We measure compressed air and technical gases at several plants and need an insertion thermal mass flowmeter: a probe through the pipe wall, with a transmitter head on it.
One version must serve all our pipes, because site fitters can't hold stock for each size.

1. Volume is 3,000 a year. Factory cost, calibrated, is at most 350 euros.
2. Gases are dry air, nitrogen, argon and carbon dioxide, at -0.5 to 20 bar gauge and -40 to 100 °C. Error is at most 4% of reading. Nothing in the gas may rust.
3. It screws into our welded bosses: female 3/4 NPT, clear hole 23.4 mm, top 40 mm above the pipe.
4. The sensing point must reach the centreline of any pipe from DN 80 to DN 400 (outside diameter 88.9 to 406.4 mm). Depth is set on site, with marks every 10 mm.
5. There is 600 mm of free height above the boss for putting it in.
6. Pressure must never drive the probe out, even with its fixing slack. Tightened, the fixing holds three times the gas thrust.
7. One leaking joint in the probe must not let gas into the head.
8. The head turns through at least 280° after fitting, without harming its wires. Locked, it resists 10 N m. The display must read upright on level and vertical pipes.
9. A person leaning on the head with 150 N, at any depth setting, must not bend the probe for good.
10. It stands outdoors at -40 to 60 °C, IP67.
11. Supply is 18 to 30 V DC, at most 3 W. Outputs are a self-powered 4 to 20 mA signal with HART and a passive pulse, isolated from each other. Cables of 6 to 12 mm enter through two M20 x 1.5 glands. Earth connections are needed inside and outside.
12. One fitter carries, wires and sets it from the front. Mass is at most 2.2 kg.

**Design reasoning**

**What the brief fixes**

1. **Reach.** A DN 400 pipe has its centre 203 mm below its outside. With the 40 mm boss and half of a 10 mm sensing pin, the pin's end must reach 248 mm below the boss's top. DN 80 needs about 90 mm on the same count.

2. **Loads.** On an 18 mm tube, 20 bar pushes with 2 N/mm² × 254 mm² = 509 N, so the clamp must hold 1,530 N. The harder case is the 150 N lean with the probe drawn fully out.

**A tube that slides but must not escape**

3. **Tube: 18 mm, 2.5 mm wall, hard-drawn 316L.** Drawn out, the top of the head stands 422 mm above the clamping ring. The stress is 150 × 422 / 417 mm³ = 152 MPa, and on a vertical pipe the head's weight adds some 12 MPa. Annealed 316L yields at 170 MPa at room temperature, but at only 145 MPa or so at 100 °C. The tube is therefore cold-drawn and left hard, with a yield at 100 °C certified at 300 MPa or more. The model names only 316L, so the tube's order must add this. A 16 x 2 mm tube has a section modulus of 275 mm³ and would see 230 MPa; drawn hard it might bear that, but with less in hand. A 20 mm tube would leave only about 1.3 mm under the root of the fitting's pipe thread; 18 mm leaves 2.3 mm.

4. **Length: 301 mm.** The probe slides 260 mm, which puts the pins' ends 28 to 288 mm below the fitting. The whole instrument is 512 mm high and enters under the 600 mm limit.

5. **Clamp: a PEEK ring in a 20° cone.** A steel ferrule bites into the tube and fixes one depth for good. PEEK grips, seals and springs back. I estimate 1.6 kN of grip at 30 N m on the M26 x 1.5 nut. The depth marks are round hollows only 0.05 mm deep, so the ring can seal over them.

6. **Stops.** A collar of 21.5 mm under the fitting's 18.5 mm bore holds the steady thrust with the nut slack; the blow after a free slide still needs a cable. A 19 mm stub above stops it going in too far.

**Two pins and very little heat**

7. **Sensing.** One pin reads the gas. The other is held 30 K warmer, and the power that this takes gives the mass flow. Heating a Pt1000 element directly with 1 W would need √(1 × 1000) = 32 V, above the supply. A separate 100 ohm heater chip needs about 12 V when hot, so it sits beside the element.

8. **Pin wall: 0.2 mm.** A short copper spacer carries the chips, and 6.6 mm of bare wall parts it from the body. The loss along the wall is 0.015 W/mm K × 2.39 mm² / 6.6 mm = 5.4 mW/K, about what slow air takes from the pin. A 0.5 mm wall would lose 12.5 mW/K and drown low flows. The 0.3 mm end bears 20 bar at 0.75 × 2 × (1.8 / 0.3)² = 54 MPa.

9. **Guard.** A folded 2 mm sheet foot stands 14 mm beyond the pins and takes knocks. With its legs the tip measures 22.7 mm, and the boss passes 23.4 mm.

10. **Second barrier.** If a seam leaks, the tube fills with gas. A 10 mm plug of epoxy round the wires then carries 2 × 78.5 = 157 N, and a groove in the adapter keys it.

**A head that faces the reader**

11. **Swivel.** The neck turns on the adapter, and an M8 dog-point screw bears on a groove's floor. Half a turn of slack frees the head, but the point stays in the groove. A 5 mm pin stops it after about 159° each way, which protects the wires. At 4 N m the screw presses with 4 / (0.2 × 0.008) = 2.5 kN. With a dry friction of 0.15 at radii of 14 and 18 mm, that holds 12 N m.

12. **Display.** It snaps onto its carrier in any of four quarters, so it reads upright on level and vertical pipes. It pulls off and hangs on its ribbon while the fitter wires three terminal plugs in front.

13. **Housing: die-cast aluminium.** Milled from solid, it would start as a block of at least 116 x 132 x 80 mm, or over 3.3 kg, most of it lost as chips. At 3,000 a year and 350 euros, casting wins. Aluminium never meets the gas; 316L is kept for the probe.

14. **Seals.** The neck O-ring is squeezed 25%, the cover's 17% and the window gasket 20%. A land beside the gasket keeps the ring from crushing it.

15. **Electronics.** The supply board carries terminals, isolation and outputs; the sensor board carries the processor and heater drive. Supply, current loop, pulse output and case are separate circuits.

**How the pieces are made**

- Fitting body, nut, adapter, collar, sensor body and pin sleeves: turned 316L. Weld spigots locate the seams.
- Tube: cold-drawn and left hard, sawn, bored at both ends, engraved and polished.
- Clamping ring: turned PEEK. Spacers: slotted and parted off copper rod.
- Guard and earth pieces: laser-cut and folded, with inside radii of at least one thickness.
- Housing and cover: die cast with draft and with stock on the seats, then machined and powder coated. Threads and earth faces stay bare.
- Carrier, display shell, keys and window retaining ring: injection moulded, with draft.
- Wire bung and window gasket: die cut. Window: cut glass. Circuit boards: etched FR4, with parts placed and reflowed.
- Bought: Pt1000 elements, heater, screen, switches, terminals, glands, O-rings, stop pin and screws.

**Order of assembly**

1. Weld the sleeves and guard to the sensor body.
2. Solder the chips and spacers into the sleeves.
3. Weld on the collar, pot the tip through it, then weld on the tube.
4. Slide on fitting body, ring and nut. Weld on the adapter with its arrow true to the pins, and press in the stop pin.
5. Leak test, push in the bung and pour the epoxy.
6. Fit the neck O-ring, housing, neck screw, outer earth terminal and glands.
7. Screw in the carrier, supply board, sensor board and inner earth terminal; connect the harnesses.
8. Snap on the display, screw on the glazed cover and calibrate.

**Check against the brief**

The model below still lacks the restraint cable (6), which can't wait until after release.

1. Volume: the processes suit 3,000 a year, but rig time for welding and calibration is to be worked out. Cost: not costed; the sum against 350 euros is due before release. Casting, moulding and drawn tube serve it.
2. Pressure: to be tested on the welded tip and the clamping ring's seal; the pins' ends see 54 MPa by calculation. Temperature range and 4% error: to be tested. Wetted parts are 316L and PEEK: met.
3. Boss: met, 3/4 NPT and a 22.7 mm tip for the 23.4 mm hole.
4. Reach: met, 28 to 288 mm below the fitting, whose thread adds at most 15 mm, for the 90 to 248 mm needed. Marks every 10 mm: met, but they carry no figures, so the fitter counts them or uses a rule.
5. Free height: met, 512 of 600 mm.
6. Retention with the nut slack: not met. The collar holds the steady thrust (509 N / 42 mm² = 12 MPa), but the blow after a free slide, up to 509 N × 0.26 m = 132 J, is to be tested. The head could also strike the fitter, so a steel cable from fitting body to neck adapter, taken up at each depth, must stop the probe before it gathers speed. Its anchors, take-up, strength and play are to be worked out, and depth can then be changed only on a depressurised pipe. Threefold grip: to be tested; the estimate of 1.6 kN is barely above 1,530 N and leaves out PEEK's creep in heat. A higher nut torque or slimmer cone must be worked out first.
7. Second barrier: to be tested at 20 bar.
8. Turning: met, about 317° of the 280° asked, with the wires twisted under half a turn, which leaves a sector of some 43° that the head can't face. Locking: to be tested, since grease may lower the 12 N m, to 8 at a friction of 0.1; more screw torque or a second screw must make that up. Upright display: met.
9. Lean: met by calculation. Lean and head's weight give 152 + 12 = 164 MPa at full draw-out, against the hard tube's 300 MPa at 100 °C. Welding softens the tube at its upper seam, but there the lean gives only 150 × 164 / 323 mm³ = 76 MPa and the weight about 5 MPa, against the 145 MPa or so of annealed 316L. The lower seam always lies below the clamping ring. The hard tube may cost more, and the lean is still to be tested hot, softer weld seams included.
10. IP67 and ambient range: to be tested, with cables in both glands.
11. Supply, outputs and isolation: to be tested; I estimate 2.6 W. Entries and earths: met, two M20 x 1.5 glands for 6 to 12 mm cable and an earth terminal inside and outside.
12. Wiring and setting from the front: met, plugs and keys lie behind the cover. Mass: about 1.8 of 2.2 kg by estimate, without the restraint cable, to be weighed.

Still open: the heater is limited to 1 W, so at the highest flows the pin runs less than 30 K warm and calibration must cover it. The buyer must name those flows, and the error there be worked out. Deposits on the pins shift the reading, so they need wiping, at intervals to be found. The clamping ring is captive between two welded ends and can't be replaced on site, so its life is to be tested.

design.py (build123d, millimetres) builds the pieces and their assembly, and ends with product, the parts list, where each made piece names the folder of its shop programs. Its other words: bodies: what moves as one, the first standing still; joins: how the copies of a body hold; joints: a tree, each at 0 in the pose drawn; after: joints that move first; holds_by: the pair that keeps a setting, or hand, or load; stops: copies that meet at the end of a range; followers: pushed along until they touch; cables: drawn only; order: each copy with the way it comes from, and how far; show: about six seconds of the product at work; stands: false if it is held, hung or bolted down; mounted: what a wall, door or bench holds; comes_out: pulls right out; along: threaded on before the wire is fixed; in_place: wound, tied or threaded where it sits; yearly: how many are made in a year; spec: the ratings, loads, sizes and flows of such a product; harnesses: wires and cables with their ends, holds and runs, cut to length. Part 1 of 2:

FILE: design.py
"""Insertion thermal mass flowmeter: a welded probe in a compression fitting, under a transmitter head that turns."""
from math import cos, degrees, hypot, radians, sin, tan

from build123d import *


# Heights above the guard's foot
PIN_Z, BODY_Z, COLLAR_Z, TUBE_Z = 16, 26, 39, 47
FITTING_Z, NUT_Z, ADAPTER_Z, NECK_Z, AXIS_Z = 219, 252, 348, 379, 457

# Tube; its scale counts from the ends of the pins
TUBE_D, TUBE_WALL, TUBE_L = 18, 2.5, ADAPTER_Z - TUBE_Z
TICKS = [PIN_Z + depth - TUBE_Z for depth in range(50, 321, 10)]
TICK_R, TICK_SWEEP, TICK_DEEP, SCALE_TURN = 2, 13, 0.05, 212  # shallow round hollows that fade out, so the ring seals over them
TUBE_SEAT, SPIGOT_L, WIRE_WAY = 13.8, 3, 10  # both ends are bored for the weld spigots
SPIGOT_D, TUBE_SEAT_L = TUBE_SEAT - 0.05, SPIGOT_L + 0.5
WAIST_D, WAIST_L = 17.5, 3  # the upper seam lies in a waist, clear of the ring
TUBE_END = [(WAIST_D, TUBE_L), (WAIST_D, TUBE_L - WAIST_L + 0.5), (TUBE_D, TUBE_L - WAIST_L)]

# Sensor tip; profiles are (diameter, height)
TIP_D, TIP_BORE, TIP_FLOOR, TIP_L = 21.5, 15.5, 2, COLLAR_Z - BODY_Z
TIP_OUTSIDE = [(TIP_D - 0.6, 0), (TIP_D, 0.3), (TIP_D, TIP_L - 0.4), (TIP_D - 0.8, TIP_L)]
COLLAR_H, COLLAR_L = 5, TUBE_Z - COLLAR_Z
COLLAR_LOWER = [(TIP_BORE - 0.1, -2), (TIP_BORE - 0.1, 0), (TIP_D - 0.8, 0), (TIP_D, 0.4)]
COLLAR_UPPER = [(TIP_D, COLLAR_H - 0.8), (TIP_D - 1.6, COLLAR_H), (TUBE_D, COLLAR_H), (TUBE_D, COLLAR_L),
                (SPIGOT_D, COLLAR_L), (SPIGOT_D, COLLAR_L + SPIGOT_L)]
PIN_D, PIN_XS = 4, (-4.5, 4.5)
PIN_WALL, PIN_FLOOR, PIN_HOLE, PIN_RIM, PIN_SEAT = 0.2, 0.3, 5, 6, BODY_Z + TIP_FLOOR - PIN_Z
PIN_BORE, PIN_L = PIN_D - 2 * PIN_WALL, PIN_SEAT + 0.6
PIN_OUTSIDE = [(PIN_D - 0.3, 0), (PIN_D, 0.15), (PIN_D, BODY_Z - PIN_Z), (PIN_HOLE - 0.04, BODY_Z - PIN_Z),
               (PIN_HOLE - 0.04, PIN_SEAT), (PIN_RIM, PIN_SEAT), (PIN_RIM, PIN_L)]
CHIP_W, CHIP_T, CHIP_L = 2, 0.8, 2.3
SPACER_D, SPACER_FOOT, SPACER_SLOT = PIN_BORE - 0.1, 0.8, 2
SPACER_L = SPACER_FOOT + CHIP_L  # short, so that a long thin wall parts the warm end from the body
TIP_FILL, LEADS_D = 5, 2.4  # silicone that holds the leads
GUARD_T, GUARD_W, GUARD_H, GUARD_BEND, GUARD_SEAT = 2, 5.5, 34, 2, 9
LEG_ANGLE, LOBE_ANGLE, LOBE_L, GUARD_FILLET = 72, 142, 5.2, 0.8
SPOT_D, SPOT_ZS = 1.5, (28, 31)  # holes for the plug welds in each leg

# Compression fitting
NPT_D, NPT_END, NPT_PITCH, NPT_L, NPT_TAPER = 26.67, 26.03, 1.814, 15, 1 / 16  # 3/4 NPT, ASME B1.20.1
FITTING_AF, FITTING_HEX, FITTING_TURN = 27, (19, 27.5), 41
FITTING_L, FITTING_BORE, CONE_D, CONE_ANGLE = 40, 18.5, 22, 20
NUT_AF, NUT_L, NUT_CROWN, NUT_TURN = 30, 16.5, 2.5, 11
NUT_THREAD, FINE_PITCH, NUT_DEEP, RELIEF = 26, 1.5, 13, 3  # M26 x 1.5
CONE_SLOPE = 2 * tan(radians(CONE_ANGLE))
FITTING_LOWER = [(NPT_END - 2.4, 0), (NPT_END + 1.2 * NPT_TAPER, 1.2), (NPT_D, (NPT_D - NPT_END) / NPT_TAPER),
                 (NPT_D, FITTING_HEX[0]), (FITTING_AF + 4, FITTING_HEX[0] + 1)]
FITTING_UPPER = [(FITTING_AF + 4, FITTING_HEX[1] - 1), (FITTING_AF - 0.5, FITTING_HEX[1]), (NUT_THREAD, FITTING_HEX[1]),
                 (NUT_THREAD, FITTING_L - 1), (NUT_THREAD - 2, FITTING_L)]
FITTING_INSIDE = [(CONE_D, FITTING_L), (FITTING_BORE, FITTING_L - (CONE_D - FITTING_BORE) / CONE_SLOPE), (FITTING_BORE, 0)]
FITTING_RELIEF = (23.7, FITTING_HEX[1], FITTING_HEX[1] + RELIEF)  # grooves are (diameter, from, to)
NUT_LOWER = [(NUT_AF - 0.5, 0), (NUT_AF + 5, 1.2)]
NUT_UPPER = [(NUT_AF + 5, NUT_L - NUT_CROWN - 1.4), (NUT_AF - 0.4, NUT_L - NUT_CROWN), (NUT_AF - 0.4, NUT_L - 0.8), (NUT_AF - 2, NUT_L)]
NUT_RELIEF = (NUT_THREAD + 0.3, NUT_DEEP - RELIEF, NUT_DEEP)
RING_D, RING_NOSE, RING_PLAY = 23, 19, 0.1
RING_Z = FITTING_Z + FITTING_L - (CONE_D - RING_NOSE) / CONE_SLOPE
RING_L = NUT_Z + NUT_DEEP - RING_Z
RING_OUTSIDE = [(RING_NOSE, 0), (RING_D, (RING_D - RING_NOSE) / CONE_SLOPE), (RING_D, RING_L)]

# Neck and adapter
NECK_D, NECK_L, NECK_SCREW_H, NECK_SCREW_D, NECK_SCREW_L, NECK_SCREW_PITCH = 52, AXIS_Z - NECK_Z, 7.5, 8, 12, 1.25
NECK_BORE, NECK_STEP, NECK_SEAT, NECK_DEEP, NECK_THROAT = 36, 13, 35, 26, 33.5  # the O-ring passes the screw hole unsqueezed
NECK_LEAD_INS = [(NECK_BORE + 1.2, 0), (NECK_BORE, NECK_STEP)]
DOG_D, DOG_L = 5.5, 4.2  # the neck screw's point, ISO 4028
CORD, GROOVE_W, NECK_GLAND, COVER_GLAND = 2, 2.7, 1.5, 1.65  # both O-rings, and the depths that they are squeezed to
STUB_D, STUB_FROM, STUB_TO = 19, 6, NECK_Z - ADAPTER_Z
FLAT_X, FLAT_H, ARROW_Z = 8.5, 12, 19  # a flat on the stub lies along the flow, which passes the pins side by side
ARROW_W, ARROW_DEEP, ARROW_TIP, ARROW_TAILS = 1, 0.3, (3, 0), [(-3, 0), (0, 2.5), (0, -2.5)]  # the flow arrow on it
PLUG_D, NOSE_D = [bore - 0.06 for bore in (NECK_BORE, NECK_SEAT)]
ADAPTER_L, TRACK_Z = STUB_TO + NECK_DEEP, STUB_TO + NECK_SCREW_H
ADAPTER_LOWER = [(SPIGOT_D, -SPIGOT_L), (SPIGOT_D, 0), (WAIST_D, 0), (WAIST_D, STUB_FROM + WAIST_D - TUBE_D),
                 (STUB_D, STUB_FROM + 1), (STUB_D, STUB_TO), (PLUG_D - 1, STUB_TO), (PLUG_D, STUB_TO + 0.5)]
ADAPTER_UPPER = [(PLUG_D, TRACK_Z), (NOSE_D, TRACK_Z), (NOSE_D, ADAPTER_L - 1), (NOSE_D - 0.5, ADAPTER_L)]
TRACK = (NECK_D - 2 * NECK_SCREW_L, TRACK_Z - DOG_D / 2 - 0.2, TRACK_Z + DOG_D / 2 + 0.2)
NECK_GROOVE = (NECK_SEAT - 2 * NECK_GLAND, ADAPTER_L - 9, ADAPTER_L - 9 + GROOVE_W)
POT_DEEP, POT_L, WEB_T, WEB_HOLE, FUNNEL_L, BUNDLE_D = 14, 10, 9, 4, 3, 2.8  # feedthrough
BUNG_D, BUNG_T, BUNG_HOLE = WIRE_WAY + 0.4, 3, 1.8  # tight in the chamber and on the wires, it dams the resin
POT_KEY = (WIRE_WAY + 2, ADAPTER_L - 8, ADAPTER_L - 5)  # this groove holds the resin against the pressure
STOP_D, STOP_L, STOP_OUT, STOP_HOLE, STOP_DRILL, STOP_DEEP = 5, 10, 3, 4.97, 4.8, 8  # pressed in

# Housing; in the head, z runs from the probe's axis toward the window and y is up
HOUSING_D, HOUSING_MOUTH, HOUSING_DRAFT = 108, 38, 3.5
BACK, BACK_R, BACK_LEAN, BACK_FILLET = 42, 85, 12, 5
ROOM_D, ROOM_DRAFT, BACK_WALL, STOCK = 99.4, 3, 3.5, 0.5
BOSS_D, BOSS_FACE, BOSS_YS, BOSS_Z, BOSS_DRAFT, BLEND = 28, 62, (21, -21), 12, 1, 1.5
GLAND_THREAD, GLAND_TAPPED = 20, 12  # M20 x 1.5 cable entries, EN 60423
PAD_W, PAD_H, PAD_FACE, PAD_Y = 9, 10, 32.5, -51.5
EARTH_SCREW, EARTH_SCREW_L, EARTH_TAPPED, EARTH_DRILL, EARTH_DRILLED, EARTH_CORED = 4, 12, 10.5, 3.3, 11.7, 9
RIB_X, RIB_Z, RIB_W, RIB_DRAFT = -42, 13, 8, 1.2  # a rib between the entries takes the inner earth terminal
COVER_THREAD, SEAL_BORE, SEAL_L, MOUTH_DEEP = 102, 103, 6, 16  # M102 x 1.5
MOUTH_RELIEF = (COVER_THREAD + 0.3, HOUSING_MOUTH - MOUTH_DEEP, HOUSING_MOUTH - MOUTH_DEEP + RELIEF)
MOUTH_SEAT = [(SEAL_BORE + 1.4, HOUSING_MOUTH), (SEAL_BORE, HOUSING_MOUTH - 1.4), (SEAL_BORE, HOUSING_MOUTH - SEAL_L)]
FOOT_AT, FOOT_D, FOOT_HOLE, FOOT_DEEP = [(-32, 12), (32, 12), (0, -34)], 9, 3.8, 9  # cored for thread-forming screws
BOND_AT = (-22, -25)  # a taller foot earths the supply board

# Cable glands
GLAND_AF, GLAND_WASHER, GLAND_HEX, GLAND_NUT, GLAND_DOME, GLAND_L, GLAND_MOUTH = 24, 0.6, 5.5, 11, 22.5, 29.5, 12.5
GLAND_ENTRY, GLAND_SEAL = 8, 16

# Cover and window, from the cover's shoulder
BEAD_D, BEAD_H, COVER_D, FRONT_D, COVER_H, RIM_D, OPENING_D, OPENING_Z = 111, 3, 108, 103.5, 34, 92, 80, 28
FLUTES, FLUTE_STEP, FLUTE_R, FLUTE_DEEP, FLUTE_LEAN = 6, 11, 17, 0.8, 5
NOTCH_TOP, NOTCH_FLOOR, NOTCH_DEEP = 16, 11, 3.5
COVER_SPIGOT, COVER_ROOM, COVER_DRAFT, SEAT_D, SEAT_Z = 14, 95.4, 1.6, 94.5, 26.5
COVER_GROOVE = (SEAL_BORE - 2 * COVER_GLAND, -1.5 - GROOVE_W, -1.5)
FLANK_D, FLANK_Z = SEAL_BORE - 0.2, COVER_GROOVE[1] - 1.3  # a full flank stands between the O-ring and the thread
COVER_RELIEF = (COVER_THREAD - 2.2, FLANK_Z - 2.3, FLANK_Z)
COVER_OUTSIDE = [(COVER_THREAD - 2, -COVER_SPIGOT), (COVER_THREAD, 1 - COVER_SPIGOT), (COVER_THREAD, FLANK_Z - 1),
                 (FLANK_D, FLANK_Z - 0.6), (FLANK_D, 0), (BEAD_D - 1, 0), (BEAD_D, 0.5), (BEAD_D, BEAD_H + 1)]
GLASS_D, GLASS_T, GASKET_D, GASKET_BORE, GASKET_T, GASKET_SQUEEZE = 94, 4, 88, 82, 2, 0.4
REBATE_D, LAND_Z = GASKET_D + 0.6, SEAT_Z - 0.7 * GASKET_T  # a land round the gasket limits its squeeze
GLASS_Z = SEAT_Z - GASKET_T + GASKET_SQUEEZE - GLASS_T
RETAINER_THREAD, RETAINER_BORE, RETAINER_LIP, RETAINER_L, RETAINER_SLOT = 96, 91, 84, 10, 6  # M96 x 1.5
RETAINER_Z = GLASS_Z - RETAINER_L
SEAT_RELIEF = (RETAINER_THREAD + 0.3, GLASS_Z + 0.5 - RELIEF, GLASS_Z + 0.5)
COVER_INSIDE = [(SEAT_RELIEF[0], -COVER_SPIGOT), (SEAT_RELIEF[0], RETAINER_Z - 1), (SEAT_D, RETAINER_Z), (SEAT_D, LAND_Z),
                (REBATE_D, LAND_Z), (REBATE_D, SEAT_Z)]

# Display
FACE_Z, VIEW_W, VIEW_H, VIEW_Y = 56, 67, 29, 1.5
KEY_W, KEY_AT = 13, [(x, -23) for x in (-17, 0, 17)]
SHELL_D, SHELL_H, SHELL_DRAFT, WALL, DRAFT, BOARD_T = 90, 15, 4, 2, 1, 1.6
SHELL_LIFT = 0.6  # room under the retaining ring: less than the barbs' ramp, so the display seats again after a knock
KEY_GAP, KEY_FLANGE, KEY_TRAVEL, SWITCH_W, SWITCH_H, SWITCH_BODY, BUTTON_D = 0.3, 1, 0.25, 6, 5, 3.5, 3.5
KEY_PLAY = 0.4  # keeps keys off their switches, and the shell off the screen
SCREEN_W, SCREEN_H, SCREEN_T = VIEW_W + 4, VIEW_H + 4, KEY_FLANGE + SWITCH_H
DISPLAY_D, DISPLAY_Z = 83.5, FACE_Z - WALL - KEY_PLAY - SCREEN_T - BOARD_T
SHELL_POSTS, SHELL_POST_D, SHELL_PILOT, SHELL_CLEAR = [(-22, 29), (22, 29), (-30, -22), (30, -22)], 4.6, 1.75, 2.4

# Carrier and boards
CARRIER_Z, CARRIER_RIM, ARM_D, BARB, BARB_RAMP, BARB_Z = -20, 18, 84.3, 0.8, 0.8, DISPLAY_Z - 2.5
ARM_GAPS = [(30, 80), (135, 225), (280, 330)]  # degrees; the widest faces the cable entries
LUG_W, LUG_SLOT, LUG_TURN, LUG_DRAFT = 3, 3.8, 5, 5  # a lug on each arm meets the display's rim before the barbs do
FOOT_CLEAR, BOND_CLEAR, BOND_PASS, RIB_PASS = 4.6, 4.3, 11.5, 12
POST_D, POST_PILOT, PILOT_DEEP, POST_CLEAR, POST_PASS = 6, 2.3, 8.6, 3.2, 8
SUPPLY_POSTS, SENSOR_POSTS = [(-22, 25), (22, 25), (22, -25)], [(-3, 26), (-3, -26), (31, 0)]
BOARD_D, SUPPLY_Z, SENSOR_Z, SENSOR_EDGE, SENSOR_H = 77, -10, 8, -8, 62
BOARD_SEATS = [(SUPPLY_POSTS, SUPPLY_Z), (SENSOR_POSTS, SENSOR_Z)]
RIBBON_X, RIBBON_NETS = 7, ["+3V3", "GND", "SDA", "SCL", "KEY1", "KEY2", "KEY3", "GND"]
LINK_NETS = ["+14V", "GND", "LOOP_CLOCK", "LOOP_DATA", "LATCH", "PULSE", "TXD", "RXD", "RTS", "CARRIER"]
PROBE_NETS = ["HOT", "SHUNT", "WARM", "GAS", "GAS", "REFERENCE"]
TERMINAL_AT, TERMINAL_PITCH = [(-25, y) for y in (-13.5, 0, 13.5)], 5.08  # supply, 4 to 20 mA, pulse
SOCKET_W, SOCKET_L, SOCKET_H, SOCKET_DEEP, TERMINAL_W, TERMINAL_H = 8.6, 12.2, 12, 8, 15, 10

# Earth terminals, from the pad's face; the wire lies under the saddle, fenced by a leg and the screw
EARTH_T, EARTH_BEND, EARTH_HOLE, WASHER_T, PLAIN_T = 1, 1, 4.3, 0.9, 0.8
SADDLE_W, SADDLE_H, SADDLE_LEG = PAD_W + 2 * (EARTH_BEND + EARTH_T), 8, 6
CLAMP_W, CLAMP_UP, TONGUE_W, TONGUE_L, HOOK_ANGLE, HOOK_L = 9, 7.7, 5, 10.5, 125, 3.5

UP, DOWN = (Align.CENTER, Align.CENTER, Align.MIN), (Align.CENTER, Align.CENTER, Align.MAX)


def turned(profile):
    """The solid of a closed (diameter, height) profile."""
    with BuildPart() as solid:
        with BuildSketch(Plane.XZ):
            with BuildLine():
                Polyline([(d / 2, z) for d, z in profile], close=True)
            make_face()
        revolve(axis=Axis.Z)
    return solid.part


def ring(d, start, end, other_d):
    return turned([(d, start), (other_d, start), (other_d, end), (d, end)])


def narrowed(d, length, draft):
    return d - 2 * abs(length) * tan(radians(draft))


def drafted(d, start, end, draft):
    """A round solid of diameter d at start, which narrows toward end."""
    return turned([(0, start), (d, start), (narrowed(d, end - start, draft), end), (0, end)])


def hexagon(across_flats, start, end):
    with BuildPart() as bar:
        with BuildSketch(Plane.XY.offset(start)):
            RegularPolygon(across_flats / 2, 6, major_radius=False)
        extrude(amount=end - start)
    return bar.part


# Probe

def guard_outline(leg):
    """The guard's foot, with its two legs lying flat out to the given radius."""
    with BuildSketch() as outline:
        Circle(GUARD_W / 2)
        for side in (1, -1):
            with PolarLocations(leg / 2, 1, side * LEG_ANGLE):
                Rectangle(leg, GUARD_W)
            with PolarLocations(LOBE_L, 1, side * LOBE_ANGLE):
                Rectangle(LOBE_L, GUARD_W, align=(Align.MAX, Align.CENTER))
                Circle(GUARD_W / 2)
        fillet([v for v in outline.vertices() if v.X < 0 and hypot(v.X, v.Y) < GUARD_W], GUARD_FILLET)
    return outline.sketch


def make_guard():
    flat = GUARD_SEAT - GUARD_BEND
    with BuildPart() as guard:
        extrude(guard_outline(flat), GUARD_T, dir=(0, 0, 1))
        for side in (1, -1):
            with BuildSketch(Plane.XZ.rotated((0, 0, side * LEG_ANGLE))):
                with Locations((flat, GUARD_BEND + GUARD_T)):
                    Circle(GUARD_BEND + GUARD_T)
                    Circle(GUARD_BEND, mode=Mode.SUBTRACT)
                    Rectangle(GUARD_H, GUARD_H, align=(Align.MIN, Align.MAX), mode=Mode.INTERSECT)
                with Locations((GUARD_SEAT, GUARD_H)):
                    Rectangle(GUARD_T, GUARD_H - GUARD_BEND - GUARD_T, align=(Align.MIN, Align.MAX))
            extrude(amount=GUARD_W / 2, both=True)
            with Locations([Rot(0, 0, side * LEG_ANGLE) * Pos(GUARD_SEAT, 0, z) * Rot(0, 90, 0) for z in SPOT_ZS]):
                Hole(SPOT_D / 2, GUARD_T)
    return guard.part


def make_sensor_body():
    with BuildPart() as body:
        add(turned([(0, 0), *TIP_OUTSIDE, (TIP_BORE, TIP_L), (TIP_BORE, TIP_FLOOR), (0, TIP_FLOOR)]))
        with BuildSketch():  # seats of the sleeves, and flats for the guard's legs
            with Locations([(x, 0) for x in PIN_XS]):
                Circle(PIN_HOLE / 2)
            with PolarLocations(GUARD_SEAT, 2, -LEG_ANGLE, 2 * LEG_ANGLE, endpoint=True):
                Rectangle(GUARD_T, TIP_D, align=(Align.MIN, Align.CENTER))
        extrude(amount=GUARD_H - BODY_Z, mode=Mode.SUBTRACT)
    return body.part


def make_pin_sleeve():
    with BuildPart() as sleeve:
        add(turned([(0, 0), *PIN_OUTSIDE, (0, PIN_L)]))
        with Locations((0, 0, PIN_L)):
            Hole(PIN_BORE / 2, PIN_L - PIN_FLOOR)
    return sleeve.part


def make_spacer():
    with BuildPart() as spacer:
        Cylinder(SPACER_D / 2, SPACER_L, align=UP)
        with Locations((0, 0, SPACER_FOOT)):  # the chips lie on the slot's walls; its open ends vent the solder and show the fill
            Box(SPACER_D + 1, SPACER_SLOT, SPACER_L, align=UP, mode=Mode.SUBTRACT)
    return spacer.part


def make_element():
    with BuildPart() as chip:
        Box(CHIP_W, CHIP_T, CHIP_L, align=UP)
    return chip.part


def make_tip_potting():
    with BuildPart() as potting:
        Cylinder(TIP_BORE / 2, TIP_FILL, align=UP)
        with Locations([(x, 0, PIN_L - PIN_SEAT) for x in PIN_XS]):
            Cylinder(PIN_RIM / 2, PIN_L, align=DOWN, mode=Mode.SUBTRACT)
            Cylinder(PIN_BORE / 2, PIN_L - PIN_FLOOR - SPACER_L, align=DOWN)
            Hole(LEADS_D / 2)
    return potting.part


def make_tube_collar():
    with BuildPart() as collar:
        add(turned([(0, COLLAR_LOWER[0][1]), *COLLAR_LOWER, *COLLAR_UPPER, (0, COLLAR_L + SPIGOT_L)]))
        Hole(WIRE_WAY / 2)
    return collar.part


def make_insertion_tube():
    with BuildPart() as tube:
        add(turned([(0, TUBE_L), *TUBE_END, (TUBE_D, 0), (0, 0)]), rotation=(0, 0, 180))
        Hole(TUBE_D / 2 - TUBE_WALL)
        with Locations((0, 0, 0), (0, 0, TUBE_L)):
            Cylinder(TUBE_SEAT / 2, 2 * TUBE_SEAT_L, mode=Mode.SUBTRACT)
        with Locations([(TUBE_D / 2 - TICK_DEEP + TICK_R - TICK_SWEEP, 0, z) for z in TICKS]):
            Torus(TICK_SWEEP, TICK_R, rotation=(0, 0, 180), mode=Mode.SUBTRACT)
    return tube.part


def make_neck_adapter():
    with BuildPart() as adapter:
        add(turned([(0, -SPIGOT_L), *ADAPTER_LOWER, *ADAPTER_UPPER, (0, ADAPTER_L)]))
        for groove in (TRACK, NECK_GROOVE):
            add(ring(*groove, NECK_D), mode=Mode.SUBTRACT)
        with Locations((0, 0, ADAPTER_L)):
            CounterBoreHole(WEB_HOLE / 2, WIRE_WAY / 2, POT_DEEP)
        add(ring(*POT_KEY, 0), mode=Mode.SUBTRACT)
        with Locations((0, 0, ADAPTER_L - POT_DEEP - WEB_T)):  # the drill's point leads the wires to the hole
            Cylinder(WIRE_WAY / 2, ADAPTER_L, align=DOWN, mode=Mode.SUBTRACT)
            Cone(WIRE_WAY / 2, 0, FUNNEL_L, align=UP, mode=Mode.SUBTRACT)
        with Locations((FLAT_X + STUB_D / 2, 0, ARROW_Z)):
            Box(STUB_D, STUB_D, FLAT_H, mode=Mode.SUBTRACT)
        with BuildSketch(Plane((FLAT_X, 0, ARROW_Z), x_dir=(0, 1, 0), z_dir=(1, 0, 0))):
            for tail in ARROW_TAILS:
                SlotCenterPoint((Vector(tail) + Vector(ARROW_TIP)) / 2, ARROW_TIP, ARROW_W)
        extrude(amount=-ARROW_DEEP, mode=Mode.SUBTRACT)
        with Locations(Pos(0, TRACK[0] / 2 - STOP_DEEP, TRACK_Z) * Rot(-90, 0, 0)):
            Cylinder(STOP_HOLE / 2, STOP_DEEP, align=UP, mode=Mode.SUBTRACT)
            Cone(STOP_DRILL / 2, 0, 0.3 * STOP_DRILL, rotation=(180, 0, 0), align=UP, mode=Mode.SUBTRACT)
    return adapter.part


def make_stop_pin():
    with BuildPart() as pin:
        Cylinder(STOP_D / 2, STOP_L, align=UP)
    return pin.part


def make_wire_bung():
    with BuildPart() as bung:
        Cylinder(BUNG_D / 2, BUNG_T, align=UP)
        Hole(BUNG_HOLE / 2)
    return bung.part


def make_feedthrough():
    with BuildPart() as potting:
        with Locations((0, 0, ADAPTER_L - POT_DEEP + BUNG_T)):
            Cylinder(WIRE_WAY / 2, POT_L, align=UP)
        add(ring(*POT_KEY, 0))
        Cylinder(BUNDLE_D / 2, ADAPTER_L, align=UP, mode=Mode.SUBTRACT)
    return potting.part


# Compression fitting

def make_fitting_body():
    with BuildPart() as body:
        add(turned(FITTING_LOWER + FITTING_UPPER + FITTING_INSIDE))
        add(ring(*FITTING_RELIEF, FITTING_AF), mode=Mode.SUBTRACT)
        add(hexagon(FITTING_AF, 0, FITTING_L), mode=Mode.INTERSECT)
    return body.part


def make_fitting_nut():
    with BuildPart() as nut:
        add(turned([*NUT_LOWER, *NUT_UPPER, (FITTING_BORE, NUT_L), (FITTING_BORE, NUT_DEEP), (NUT_THREAD, NUT_DEEP), (NUT_THREAD, 0)]))
        add(ring(*NUT_RELIEF, 0), mode=Mode.SUBTRACT)
        add(hexagon(NUT_AF, 0, NUT_L), mode=Mode.INTERSECT)
    return nut.part


def make_clamping_ring():
    with BuildPart() as ferrule:
        add(turned([(0, 0), *RING_OUTSIDE, (0, RING_L)]))
        Hole((TUBE_D + RING_PLAY) / 2)
    return ferrule.part


# Housing and cover

def cup(d, draft, inset):
    """The housing's outside, or its room: a cone that ends in a leaning barrel."""
    with BuildPart() as solid:
        add(drafted(d, HOUSING_MOUTH + STOCK, -2 * BACK, draft))
        with Locations(Pos(0, 0, -BACK) * Rot(-BACK_LEAN, 0, 0) * Pos(0, 0, BACK_R)):
            Cylinder(BACK_R - inset, 3 * d, rotation=(90, 0, 90), mode=Mode.INTERSECT)
        fillet([e for e in solid.edges() if e.bounding_box().max.Z < 0], BACK_FILLET - inset)
    return solid.part


def at_boss(y):
    """On the sealing face of a cable entry, z outward."""
    return Pos(-BOSS_FACE, y, BOSS_Z) * Rot(0, -90, 0)


AT_NECK = Pos(0, -NECK_L, 0) * Rot(-90, 0, 0)  # on the neck's end, z inward
AT_PAD = Pos(-PAD_FACE, PAD_Y, 0) * Rot(0, -90, 0)  # on the earth pad, z outward
AT_RIB = Pos(RIB_X, 0, RIB_Z) * Rot(0, 0, 90)  # on the earth rib


def housing_outside():
    with BuildPart() as outside:
        add(cup(HOUSING_D, HOUSING_DRAFT, 0))
        neck, boss = drafted(NECK_D, -STOCK, NECK_L / 2, 0), drafted(BOSS_D, STOCK, -BOSS_FACE / 2, -BOSS_DRAFT)
        add([AT_NECK * neck, *[at_boss(y) * boss for y in BOSS_YS]])
        fillet(outside.edges(Select.NEW), BLEND)
        with BuildSketch(Plane(AT_PAD).offset(STOCK)):
            RectangleRounded(PAD_W, PAD_H, 1)
        extrude(amount=NECK_BORE / 2 - PAD_FACE, taper=-2)
    return outside.part


def rib_outline(width):
    """The earth rib, or the notch that passes it: round at the screw, and out to the wall."""
    with BuildSketch() as outline:
        SlotCenterPoint((RIB_X - width, 0), (RIB_X, 0), width)
    return outline.sketch


def housing_cores():
    """What the die leaves hollow: the room, the neck's bore, the earth screw's pilot and the two cable entries."""
    with BuildPart() as room:
        add(cup(ROOM_D, ROOM_DRAFT, BACK_WALL))
        for places, top in ((FOOT_AT, CARRIER_Z), ([BOND_AT], SUPPLY_Z)):
            with Locations(places):
                add(drafted(FOOT_D, top, -BACK, -ROOM_DRAFT), mode=Mode.SUBTRACT)
                fillet(room.edges(Select.NEW), 1)
                add(drafted(FOOT_HOLE, top, top - FOOT_DEEP, 2))
        with BuildSketch(Plane.XY.offset(RIB_Z)):
            add(rib_outline(RIB_W))
        extrude(amount=-RIB_Z - BACK, taper=-RIB_DRAFT, mode=Mode.SUBTRACT)
        fillet(room.edges(Select.NEW), 0.8)
        add(AT_RIB * drafted(EARTH_DRILL - 0.2, 0, -EARTH_CORED, 2))
    neck = turned([(0, -STOCK), (NECK_BORE - STOCK, -STOCK), (NECK_THROAT, NECK_DEEP), (NECK_THROAT - 0.7, NECK_L / 2), (0, NECK_L / 2)])
    entry = drafted(GLAND_THREAD - FINE_PITCH - STOCK, STOCK, -BOSS_FACE / 2, ROOM_DRAFT)
    pilot = drafted(EARTH_DRILL - 0.2, STOCK, STOCK - EARTH_CORED, 2)
    return [room.part, AT_NECK * neck, AT_PAD * pilot, *[at_boss(y) * entry for y in BOSS_YS]]


def make_housing():
    with BuildPart() as housing:
        add(housing_outside())
        for core in housing_cores():
            add(core, mode=Mode.SUBTRACT)
        add(ring(0, HOUSING_MOUTH, HOUSING_MOUTH + 1, BEAD_D), mode=Mode.SUBTRACT)
        add(turned([(0, HOUSING_MOUTH), *MOUTH_SEAT, (COVER_THREAD, HOUSING_MOUTH - SEAL_L - 0.5),
                    (COVER_THREAD, MOUTH_RELIEF[1]), (0, MOUTH_RELIEF[1])]), mode=Mode.SUBTRACT)
        add(ring(*MOUTH_RELIEF, 0), mode=Mode.SUBTRACT)
        with Locations(AT_NECK):
            Cylinder(NECK_D, 1, align=DOWN, mode=Mode.SUBTRACT)
            Cylinder(NECK_BORE / 2, NECK_STEP, align=UP, mode=Mode.SUBTRACT)
            Cylinder(NECK_SEAT / 2, NECK_DEEP, align=UP, mode=Mode.SUBTRACT)
            for d, depth in NECK_LEAD_INS:
                add(drafted(d, depth, depth + 2, 30), mode=Mode.SUBTRACT)
        with Locations((0, NECK_SCREW_H - NECK_L, NECK_D / 2)):
            Hole(NECK_SCREW_D / 2, NECK_SCREW_L)
        with Locations([at_boss(y) for y in BOSS_YS]):
            Cylinder(BOSS_D / 2 + 1, 1, align=UP, mode=Mode.SUBTRACT)
            CounterBoreHole((GLAND_THREAD - FINE_PITCH) / 2, GLAND_THREAD / 2, GLAND_TAPPED, BOSS_FACE / 2)
        with Locations(AT_PAD):
            Box(PAD_W + 1, PAD_H + 1, 1, align=UP, mode=Mode.SUBTRACT)
        with Locations(AT_PAD, AT_RIB):
            CounterBoreHole(EARTH_DRILL / 2, EARTH_SCREW / 2, EARTH_TAPPED, EARTH_DRILLED)
    return housing.part


def cover_room():
    with BuildPart() as room:
        add(drafted(COVER_ROOM, -COVER_SPIGOT - STOCK, LAND_Z - STOCK, COVER_DRAFT))
        fillet(room.edges().sort_by(Axis.Z)[-1], 1)
        add(drafted(REBATE_D - STOCK, LAND_Z - STOCK, SEAT_Z - STOCK, 8))
    return room.part


def cover_casting():
    flute_angles = [quarter + (k - (FLUTES - 1) / 2) * FLUTE_STEP for quarter in range(0, 360, 90) for k in range(FLUTES)]
    with BuildPart() as cover:
        with BuildSketch(Plane.XZ) as section:
            with BuildLine():
                Polyline((OPENING_D / 2, OPENING_Z), (OPENING_D / 2 - 0.2, SEAT_Z - 1), (0, SEAT_Z - 1), (0, BEAD_H),
                         (COVER_D / 2, BEAD_H), (FRONT_D / 2, COVER_H), (RIM_D / 2, COVER_H))
                SagittaArc((OPENING_D / 2, OPENING_Z), (RIM_D / 2, COVER_H), 0.8)
            make_face()
            fillet(section.vertices().group_by(Axis.Y)[-1].sort_by(Axis.X)[-1], 1.5)
        revolve(axis=Axis.Z)
        with Locations([Rot(0, 0, a) * Pos(FRONT_D / 2 - FLUTE_DEEP, 0, COVER_H) * Rot(0, -FLUTE_LEAN, 0) for a in flute_angles]):
            Cylinder(FLUTE_R, 2 * COVER_H, align=(Align.MIN, Align.CENTER, Align.CENTER), mode=Mode.SUBTRACT)
        for angle in (45, 135):  # notches for a bar that loosens the cover
            with BuildSketch(Plane.XZ.rotated((0, 0, angle))):
                Polygon((-NOTCH_FLOOR / 2, COVER_H - NOTCH_DEEP), (NOTCH_FLOOR / 2, COVER_H - NOTCH_DEEP),
                        (NOTCH_TOP / 2, COVER_H), (-NOTCH_TOP / 2, COVER_H), align=None)
            extrude(amount=COVER_D, both=True, mode=Mode.SUBTRACT)
        end = -COVER_SPIGOT - STOCK
        add(turned([(0, end), (COVER_THREAD + 2 * STOCK, end), (SEAL_BORE + 2 * STOCK, -STOCK), (BEAD_D + STOCK, -STOCK),
                    (BEAD_D + 2 * STOCK, BEAD_H - 1), (BEAD_D - 1.5, BEAD_H), (0, BEAD_H)]))
        add(cover_room(), mode=Mode.SUBTRACT)
    return cover.part


def make_cover():
    with BuildPart() as cover:
        add(cover_casting())
        add(turned([(0, -COVER_SPIGOT), *COVER_OUTSIDE, (COVER_D, COVER_H + 1), (0, COVER_H + 1)]), mode=Mode.INTERSECT)
        for groove in (COVER_GROOVE, COVER_RELIEF):
            add(ring(*groove, BEAD_D), mode=Mode.SUBTRACT)
        add(turned([(0, -COVER_SPIGOT), *COVER_INSIDE, (0, SEAT_Z)]), mode=Mode.SUBTRACT)
        Cylinder(RETAINER_THREAD / 2, GLASS_Z, align=UP, mode=Mode.SUBTRACT)
        add(ring(*SEAT_RELIEF, 0), mode=Mode.SUBTRACT)
    return cover.part


def make_window():
    with BuildPart() as glass:
        Cylinder(GLASS_D / 2, GLASS_T, align=UP)
    return glass.part


def make_window_gasket():
    with BuildPart() as gasket:
        Cylinder(GASKET_D / 2, GASKET_T, align=UP)
        Hole(GASKET_BORE / 2)
    return gasket.part


def retainer_room():
    lip = FACE_Z + SHELL_LIFT - HOUSING_MOUTH - RETAINER_Z
    return turned([(0, 0), (RETAINER_BORE, 0), (narrowed(RETAINER_BORE, lip, DRAFT), lip - 0.5), (RETAINER_BORE - 1.2, lip),
                   (RETAINER_LIP + 0.2, lip), (RETAINER_LIP, RETAINER_L), (0, RETAINER_L)])


def make_retaining_ring():
    with BuildPart() as retainer:
        Cylinder(RETAINER_THREAD / 2, RETAINER_L, align=UP)
        add(retainer_room(), mode=Mode.SUBTRACT)
        with PolarLocations(RETAINER_BORE / 2, 4, 45):  # slots for the key that tightens it
            Box(RETAINER_SLOT, RETAINER_SLOT, 3, mode=Mode.SUBTRACT)
    return retainer.part


# Electronics

def carrier_outside():
    """The carrier's outer form, with the barb that holds the display."""
    foot, crest = narrowed(ARM_D, BARB_Z - CARRIER_Z, DRAFT), ARM_D + 2 * BARB
    with BuildPart() as outside:
        add(turned([(0, CARRIER_Z), (foot, CARRIER_Z), (ARM_D, BARB_Z - BARB_RAMP), (crest, BARB_Z), (ARM_D - 0.6, DISPLAY_Z), (0, DISPLAY_Z)]))
        with Locations(SENSOR_POSTS):  # the tall posts are cored from behind
            add(drafted(POST_D - WALL, CARRIER_Z, SENSOR_Z - PILOT_DEEP - WALL, DRAFT), mode=Mode.SUBTRACT)
    return outside.part


def make_carrier():
    floor = CARRIER_Z + WALL
    with BuildPart() as room:
        add(drafted(ARM_D - 2 * WALL, DISPLAY_Z, floor, DRAFT))
        with BuildSketch(Plane.XY.offset(CARRIER_Z + CARRIER_RIM)):  # three openings leave three springy arms
            for start, end in ARM_GAPS:
                Polygon(*[(r * cos(radians(a)), r * sin(radians(a))) for r, a in ((20, end), (20, start), (70, start), (70, end))], align=None)
        extrude(amount=FACE_Z - CARRIER_Z, taper=-DRAFT)
        for posts, top in BOARD_SEATS:
            with Locations(posts):
                add(drafted(POST_D, top, floor, -DRAFT), mode=Mode.SUBTRACT)
                add(drafted(POST_PILOT, top, top - PILOT_DEEP, DRAFT / 2))
        fillet(room.edges().filter_by_position(Axis.Z, floor - 0.1, floor + 0.1), WALL / 4)
    with BuildPart() as carrier:
        add(carrier_outside())
        add(room.part, mode=Mode.SUBTRACT)
        with BuildSketch(Plane.XY.offset(BARB_Z)):
            with PolarLocations(ARM_D / 2 - 1, 3, LUG_TURN - 90, 270):
                Rectangle((SHELL_D - ARM_D) / 2 + 0.7, LUG_W, align=(Align.MIN, Align.CENTER))
        extrude(amount=DISPLAY_Z - BARB_Z, taper=LUG_DRAFT)
        with BuildSketch(Plane.XY.offset(CARRIER_Z)):
            add(rib_outline(RIB_PASS))
            with Locations(BOND_AT):
                Circle(BOND_PASS / 2)
        extrude(amount=CARRIER_RIM, taper=-DRAFT, mode=Mode.SUBTRACT)
        with Locations(FOOT_AT):
            Hole(FOOT_CLEAR / 2)
    return carrier.part


def shell_outside():
    """Above the bead it tapers, clear of the retaining ring that turns round it."""
    rim = FACE_Z - SHELL_H
    waist = narrowed(SHELL_D, BARB_Z - rim, DRAFT)
    return turned([(0, rim), (SHELL_D, rim), (waist, BARB_Z), (narrowed(waist, FACE_Z - BARB_Z, SHELL_DRAFT), FACE_Z), (0, FACE_Z)])


def shell_room():
    """The inside of the display shell: the bead that snaps over the barbs, and four slots for the lugs, so it turns in quarters."""
    d, rim, crest = SHELL_D - 2 * WALL, FACE_Z - SHELL_H, ARM_D + 0.1
    with BuildPart() as room:
        with BuildSketch(Plane.XY.offset(rim)):
            with PolarLocations(d / 2, 4, LUG_TURN):
                Rectangle(3 * WALL, LUG_SLOT)
        extrude(amount=DISPLAY_Z + 0.3 - rim, taper=LUG_DRAFT)
        add(shell_outside(), mode=Mode.INTERSECT)
        add(turned([(0, rim), (d, rim), (crest, BARB_Z - BARB_RAMP - 0.4), (crest, BARB_Z - BARB_RAMP), (d, BARB_Z),
                    (narrowed(d, FACE_Z - WALL - BARB_Z, SHELL_DRAFT), FACE_Z - WALL), (0, FACE_Z - WALL)]))
    return room.part


def make_display_shell():
    ceiling = FACE_Z - WALL
    with BuildPart() as shell:
        add(shell_outside())
        fillet(shell.edges().sort_by(Axis.Z)[-1], 1.5)
        add(shell_room(), mode=Mode.SUBTRACT)
        with Locations(SHELL_POSTS):
            add(drafted(SHELL_POST_D, DISPLAY_Z + BOARD_T, ceiling, -DRAFT))
        fillet(shell.edges().filter_by_position(Axis.Z, ceiling - 0.1, ceiling + 0.1), WALL / 4)
        with BuildSketch(Plane.XY.offset(ceiling)):
            with Locations((0, VIEW_Y)):
                Rectangle(VIEW_W, VIEW_H)
            with Locations(KEY_AT):
                RectangleRounded(KEY_W + 2 * KEY_GAP, KEY_W + 2 * KEY_GAP, 0.7 + KEY_GAP)
        extrude(amount=WALL, mode=Mode.SUBTRACT)
        with Locations(SHELL_POSTS):
            add(drafted(SHELL_PILOT, DISPLAY_Z + BOARD_T, ceiling, DRAFT / 2), mode=Mode.SUBTRACT)
    return shell.part


def make_key():
    with BuildPart() as key:
        Box(KEY_W + 2 * KEY_FLANGE, KEY_W + 2 * KEY_FLANGE, KEY_FLANGE, align=DOWN)
        with BuildSketch():
            RectangleRounded(KEY_W, KEY_W, 0.7)
        extrude(amount=WALL + KEY_PLAY, taper=DRAFT)
    return key.part


def make_supply_board():
    with BuildPart() as board:
        with BuildSketch():
            Circle(BOARD_D / 2)
            add(rib_outline(RIB_PASS), mode=Mode.SUBTRACT)
        extrude(amount=BOARD_T)
        with Locations(BOND_AT):
            Hole(BOND_CLEAR / 2)
        with Locations(SUPPLY_POSTS):
            Hole(POST_CLEAR / 2)
        with Locations(SENSOR_POSTS):
            Hole(POST_PASS / 2)
    return board.part


def make_sensor_board():
    with BuildPart() as board:
        with BuildSketch():
            Circle(BOARD_D / 2)
            with Locations((SENSOR_EDGE, 0)):
                Rectangle(BOARD_D, SENSOR_H, align=(Align.MIN, Align.CENTER), mode=Mode.INTERSECT)
        extrude(amount=BOARD_T)
        with Locations(SENSOR_POSTS):
            Hole(POST_CLEAR / 2)
    return board.part


def make_display_board():
    with BuildPart() as board:
        Cylinder(DISPLAY_D / 2, BOARD_T, align=UP)
        with Locations(SHELL_POSTS):
            Hole(SHELL_CLEAR / 2)
    return board.part


def make_terminal_socket():
    with BuildPart() as socket:
        Box(SOCKET_W, SOCKET_L, SOCKET_H, align=UP)
        with Locations((0, 0, SOCKET_H)):
            add(make_terminal_plug(), mode=Mode.SUBTRACT)
    return socket.part


def make_terminal_plug():
    with BuildPart() as plug:
        Box(SOCKET_W - 2, 2 * TERMINAL_PITCH, SOCKET_DEEP, align=DOWN)
        with Locations((1 - SOCKET_W / 2, 0, -2)):  # the nose that latches it
            Cylinder(0.5, TERMINAL_PITCH, rotation=(90, 0, 0))
        with Locations(((TERMINAL_W - SOCKET_W) / 2, 0)):
            Box(TERMINAL_W, 2 * TERMINAL_PITCH, TERMINAL_H, align=UP)
        with GridLocations(0, TERMINAL_PITCH, 1, 2):  # the wires enter from the front, the screwdriver from the side
            with Locations((0, 0, TERMINAL_H)):
                Box(3.5, 3, TERMINAL_H - 2, align=DOWN, mode=Mode.SUBTRACT)
            with Locations(Pos(TERMINAL_W - SOCKET_W / 2, 0, TERMINAL_H / 2) * Rot(0, 90, 0)):
                Hole(2, 3)
    return plug.part


def make_screen():
    with BuildPart() as screen:
        Box(SCREEN_W, SCREEN_H, SCREEN_T, align=UP)
    return screen.part


def make_switch_body():
    with BuildPart() as body:
        Box(SWITCH_W, SWITCH_W, SWITCH_BODY, align=UP)
        with GridLocations(0, 4.5, 1, 2):
            Box(9, 0.7, 0.3, align=UP)
        with Locations((0, 0, SWITCH_BODY)):
            Hole(BUTTON_D / 2 + 0.1, 0.8 + KEY_TRAVEL)
    return body.part


def make_switch_button():
    with BuildPart() as button:
        with Locations((0, 0, SWITCH_H)):
            Cylinder(BUTTON_D / 2, SWITCH_H - SWITCH_BODY + 0.8, align=DOWN)
    return button.part


# Earth terminal, glands and standard parts

def make_earth_saddle():
    with BuildPart() as saddle:
        with BuildSketch(Plane.XZ):
            with Locations((0, EARTH_T - SADDLE_LEG)):
                RectangleRounded(SADDLE_W, 2 * SADDLE_LEG, EARTH_BEND + EARTH_T)
                RectangleRounded(SADDLE_W - 2 * EARTH_T, 2 * (SADDLE_LEG - EARTH_T), EARTH_BEND, mode=Mode.SUBTRACT)
                Rectangle(SADDLE_W, SADDLE_LEG, align=(Align.CENTER, Align.MAX), mode=Mode.SUBTRACT)
        extrude(amount=SADDLE_H / 2, both=True)
        Hole(EARTH_HOLE / 2)
    return saddle.part


def clamp_outline(top):
    """The earth clamp, lying flat as far as top."""
    with BuildSketch() as outline:
        Circle(CLAMP_W / 2)
        Rectangle(CLAMP_W, top, align=(Align.CENTER, Align.MIN))
        with Locations((0, -TONGUE_L / 2)):
            SlotOverall(TONGUE_L, TONGUE_W, rotation=90)
        fillet([v for v in outline.vertices() if -CLAMP_W / 2 < v.Y < -1], 1)
        Circle(EARTH_HOLE / 2, mode=Mode.SUBTRACT)
    return outline.sketch


def make_earth_clamp():
    fold = Axis((0, CLAMP_UP, -EARTH_BEND), (-1, 0, 0))
    with BuildPart() as clamp:
        extrude(clamp_outline(CLAMP_UP), EARTH_T, dir=(0, 0, 1))
        edge = clamp.faces().sort_by(Axis.Y)[-1]
        revolve(edge, fold, HOOK_ANGLE)
        extrude(edge.rotate(fold, HOOK_ANGLE), HOOK_L)
    return clamp.part


def gland_hexagon(start, end):
    with BuildPart() as flats:
        add(turned([(0, start), (GLAND_AF, start), (GLAND_AF + 3, start + 1), (GLAND_AF + 3, end - 1), (GLAND_AF - 1, end), (0, end)]))
        add(hexagon(GLAND_AF + 0.1, start, end), rotation=(0, 0, 30), mode=Mode.INTERSECT)
    return flats.part


def make_gland_body():
    with BuildPart() as body:
        add(ring(GLAND_THREAD, -GLAND_ENTRY, GLAND_DOME, 0))
        add(gland_hexagon(GLAND_WASHER, GLAND_HEX))
        with Locations([(0, 0, GLAND_HEX + k * FINE_PITCH) for k in (1, 2, 3)]):  # the bare turns under the nut
            add(turned([(GLAND_THREAD - 1.6, 0), (GLAND_THREAD, -0.5), (GLAND_THREAD, 0.5)]), mode=Mode.SUBTRACT)
        with Locations((0, 0, GLAND_DOME)):
            CounterBoreHole(GLAND_MOUTH / 2, GLAND_SEAL / 2, GLAND_DOME - GLAND_NUT)
    return body.part


def make_gland_nut():
    with BuildPart() as nut:
        add(ring(GLAND_AF - 0.2, GLAND_NUT, GLAND_L, 0))
        fillet(nut.edges().sort_by(Axis.Z)[-1], 4.5)
        add(gland_hexagon(GLAND_NUT, GLAND_DOME))
        Hole(GLAND_THREAD / 2, GLAND_DOME)
        Hole(GLAND_SEAL / 2, GLAND_L - 2)
        Hole(GLAND_MOUTH / 2)
    return nut.part


def make_gland_seal():
    return ring(GLAND_SEAL, GLAND_NUT, GLAND_L - 2, GLAND_MOUTH - 0.5)


def make_gland_washer():
    return ring(GLAND_AF + 1, 0, GLAND_WASHER, GLAND_THREAD)


def make_spring_washer():
    with BuildPart() as washer:
        add(ring(7.6, 0, WASHER_T, 4.1))
        Box(0.5, 8, 4, align=(Align.CENTER, Align.MIN, Align.CENTER), mode=Mode.SUBTRACT)
    return washer.part


def make_plain_washer():
    return ring(9, 0, PLAIN_T, EARTH_HOLE)


def make_o_ring(groove):
    """As it lies, stretched on its groove's floor."""
    with BuildPart() as seal:
        Torus((groove[0] + CORD) / 2, CORD / 2)
    return seal.part


def make_pan_screw(d, length, head_d, head_h):
    with BuildPart() as screw:
        Cylinder(head_d / 2, head_h, align=UP)
        fillet(screw.edges().sort_by(Axis.Z)[-1], head_h / 2)
        Cylinder(d / 2, length, align=DOWN)
        with Locations([Pos(0, 0, head_h) * Rot(0, 0, a) for a in (0, 90)]):
            Box(d, d / 4, head_h, mode=Mode.SUBTRACT)
    return screw.part


def make_neck_screw():
    with BuildPart() as screw:
        Cylinder(NECK_SCREW_D / 2, NECK_SCREW_L - DOG_L, align=DOWN)
        chamfer(screw.edges().filter_by(GeomType.CIRCLE), 0.6)
        Cylinder(DOG_D / 2, NECK_SCREW_L, align=DOWN)
        add(hexagon(4, -4, 0), mode=Mode.SUBTRACT)
    return screw.part

HEAD = Pos(0, 0, AXIS_Z) * Rot(90, 0, 0)
COVER = HEAD * Pos(0, 0, HOUSING_MOUTH)
POT_Z = ADAPTER_Z + ADAPTER_L - POT_DEEP
CHIP_Y, CHIP_Z, FILL_Z = (SPACER_SLOT - CHIP_T) / 2, PIN_Z + PIN_FLOOR + SPACER_FOOT, BODY_Z + TIP_FLOOR
SADDLES = [HEAD * AT_PAD * Pos(0, 0, EARTH_T), HEAD * AT_RIB * Pos(0, 0, PLAIN_T)]

if __name__ == "__main__":
    board_screws = [(x, y, z + BOARD_T) for posts, z in BOARD_SEATS for x, y in posts]
    assembly = Compound(children=[
        Pos(0, 0, FITTING_Z) * Rot(0, 0, FITTING_TURN) * make_fitting_body(),  # Fitting body-1
        Pos(0, 0, RING_Z) * make_clamping_ring(),  # Clamping ring-1
        Pos(0, 0, NUT_Z) * Rot(0, 0, NUT_TURN) * make_fitting_nut(),  # Fitting nut-1
        Location() * make_guard(),  # Guard-1
        Pos(0, 0, BODY_Z) * make_sensor_body(),  # Sensor body-1
        *[Pos(x, 0, PIN_Z) * make_pin_sleeve() for x in PIN_XS],  # Pin sleeve
        *[Pos(x, 0, PIN_Z + PIN_FLOOR) * make_spacer() for x in PIN_XS],  # Spacer
        *[Pos(x, CHIP_Y, CHIP_Z) * make_element() for x in PIN_XS],  # Pt1000
        Pos(PIN_XS[0], -CHIP_Y, CHIP_Z) * make_element(),  # Heater-1
        Pos(0, 0, FILL_Z) * make_tip_potting(),  # Tip potting-1
        Pos(0, 0, COLLAR_Z) * make_tube_collar(),  # Tube collar-1
        Pos(0, 0, TUBE_Z) * Rot(0, 0, SCALE_TURN) * make_insertion_tube(),  # Insertion tube-1
        Pos(0, 0, ADAPTER_Z) * make_neck_adapter(),  # Neck adapter-1
        Pos(0, TRACK[0] / 2 + STOP_OUT, ADAPTER_Z + TRACK_Z) * Rot(90, 0, 0) * make_stop_pin(),  # Stop pin-1
        Pos(0, 0, POT_Z) * make_wire_bung(),  # Wire bung-1
        Pos(0, 0, ADAPTER_Z) * make_feedthrough(),  # Feedthrough-1
        Pos(0, 0, ADAPTER_Z + NECK_GROOVE[1] + GROOVE_W / 2) * make_o_ring(NECK_GROOVE),  # Neck O-ring-1
        HEAD * make_housing(),  # Housing-1
        HEAD * Pos(0, NECK_SCREW_H - NECK_L, NECK_D / 2) * make_neck_screw(),  # Neck screw-1
        HEAD * AT_PAD * make_earth_clamp(),  # Earth clamp-1
        HEAD * AT_RIB * make_plain_washer(),  # Plain washer-1
        *[at * make_earth_saddle() for at in SADDLES],  # Earth saddle
        *[at * Pos(0, 0, EARTH_T) * make_spring_washer() for at in SADDLES],  # Spring washer
        *[at * Pos(0, 0, EARTH_T + WASHER_T) * make_pan_screw(EARTH_SCREW, EARTH_SCREW_L, 8, 3.1) for at in SADDLES],  # Earth screw
        *[HEAD * at_boss(y) * make_gland_body() for y in BOSS_YS],  # Gland body
        *[HEAD * at_boss(y) * make_gland_washer() for y in BOSS_YS],  # Gland washer
        *[HEAD * at_boss(y) * make_gland_seal() for y in BOSS_YS],  # Gland seal
        *[HEAD * at_boss(y) * make_gland_nut() for y in BOSS_YS],  # Gland nut
        HEAD * make_carrier(),  # Carrier-1
        *[HEAD * Pos(x, y, CARRIER_Z + WALL) * make_pan_screw(4.2, 9.5, 8, 3.4) for x, y in FOOT_AT],  # Carrier screw
        HEAD * Pos(0, 0, SUPPLY_Z) * make_supply_board(),  # Supply board-1
        *[HEAD * Pos(x, y, SUPPLY_Z + BOARD_T) * make_terminal_socket() for x, y in TERMINAL_AT],  # Terminal socket
        *[HEAD * Pos(x, y, SUPPLY_Z + BOARD_T + SOCKET_H) * make_terminal_plug() for x, y in TERMINAL_AT],  # Terminal plug
        HEAD * Pos(*BOND_AT, SUPPLY_Z + BOARD_T) * make_pan_screw(4.2, 9.5, 8, 3.4),  # Bond screw-1
        HEAD * Pos(0, 0, SENSOR_Z) * make_sensor_board(),  # Sensor board-1
        *[HEAD * Pos(at) * make_pan_screw(2.9, 9.5, 5.5, 2.4) for at in board_screws],  # Board screw
        HEAD * make_display_shell(),  # Display shell-1
        HEAD * Pos(0, 0, DISPLAY_Z) * make_display_board(),  # Display board-1
        HEAD * Pos(0, VIEW_Y, DISPLAY_Z + BOARD_T) * make_screen(),  # Screen-1
        *[HEAD * Pos(x, y, DISPLAY_Z + BOARD_T) * make_switch_body() for x, y in KEY_AT],  # Switch body
        *[HEAD * Pos(x, y, DISPLAY_Z + BOARD_T) * make_switch_button() for x, y in KEY_AT],  # Switch button
        *[HEAD * Pos(x, y, FACE_Z - WALL) * make_key() for x, y in KEY_AT],  # Key
        *[HEAD * Pos(x, y, DISPLAY_Z) * Rot(180, 0, 0) * make_pan_screw(2.2, 6.5, 4.2, 1.8) for x, y in SHELL_POSTS],  # Display screw
        COVER * make_cover(),  # Cover-1
        COVER * Pos(0, 0, SEAT_Z - GASKET_T) * make_window_gasket(),  # Window gasket-1
        COVER * Pos(0, 0, GLASS_Z) * make_window(),  # Window-1
        COVER * Pos(0, 0, RETAINER_Z) * make_retaining_ring(),  # Retaining ring-1
        COVER * Pos(0, 0, COVER_GROOVE[1] + GROOVE_W / 2) * make_o_ring(COVER_GROOVE),  # Cover O-ring-1
    ])


def head(x, y, z):
    """A point of the head, in the product's frame."""
    return [x, -z, AXIS_Z + y]


def copies(name, last, first=1):
    return [f"{name}-{k}" for k in range(first, last + 1)]


def made(name, material, finish, **more):
    return {name: {"folder": name.lower().replace(" ", "_"), "material": material, "finish": finish, **more}}


def thread(male, d, start, end, pitch=FINE_PITCH):
    return {"male": male, "d": d, "pitch": pitch, "from": [0, 0, start], "to": [0, 0, end]}


STEEL, PLASTIC = "stainless steel 316L", "PC-ABS V0"
ALLOY = "aluminium A380"
GLAND = "cable gland M20 x 1.5, cable 6 to 12 mm, nylon, IP68"
SWITCH = "tactile switch 6 x 6 x 5, surface mount, 3.2 N"
TERMINAL = "pluggable screw terminal 5.08, 2 poles, 2.5 mm2, coded, with upright socket"
CHIP = "2.3 x 2, solderable metallised back, 10 mm nickel leads with etched PTFE wires"
ABOVE, BELOW, FRONT, BEHIND, LEFT = [0, 0, 1], [0, 0, -1], [0, -1, 0], [0, 1, 0], [-1, 0, 0]
COLOURS = ["red", "black", "yellow", "white", "blue", "brown", "orange", "violet", "grey", "green"]
SLACK = 180  # degrees that free a clamp
NUT_OFF, COVER_OFF = 360 * (FITTING_Z + FITTING_L - NUT_Z) / FINE_PITCH, 360 * COVER_SPIGOT / FINE_PITCH
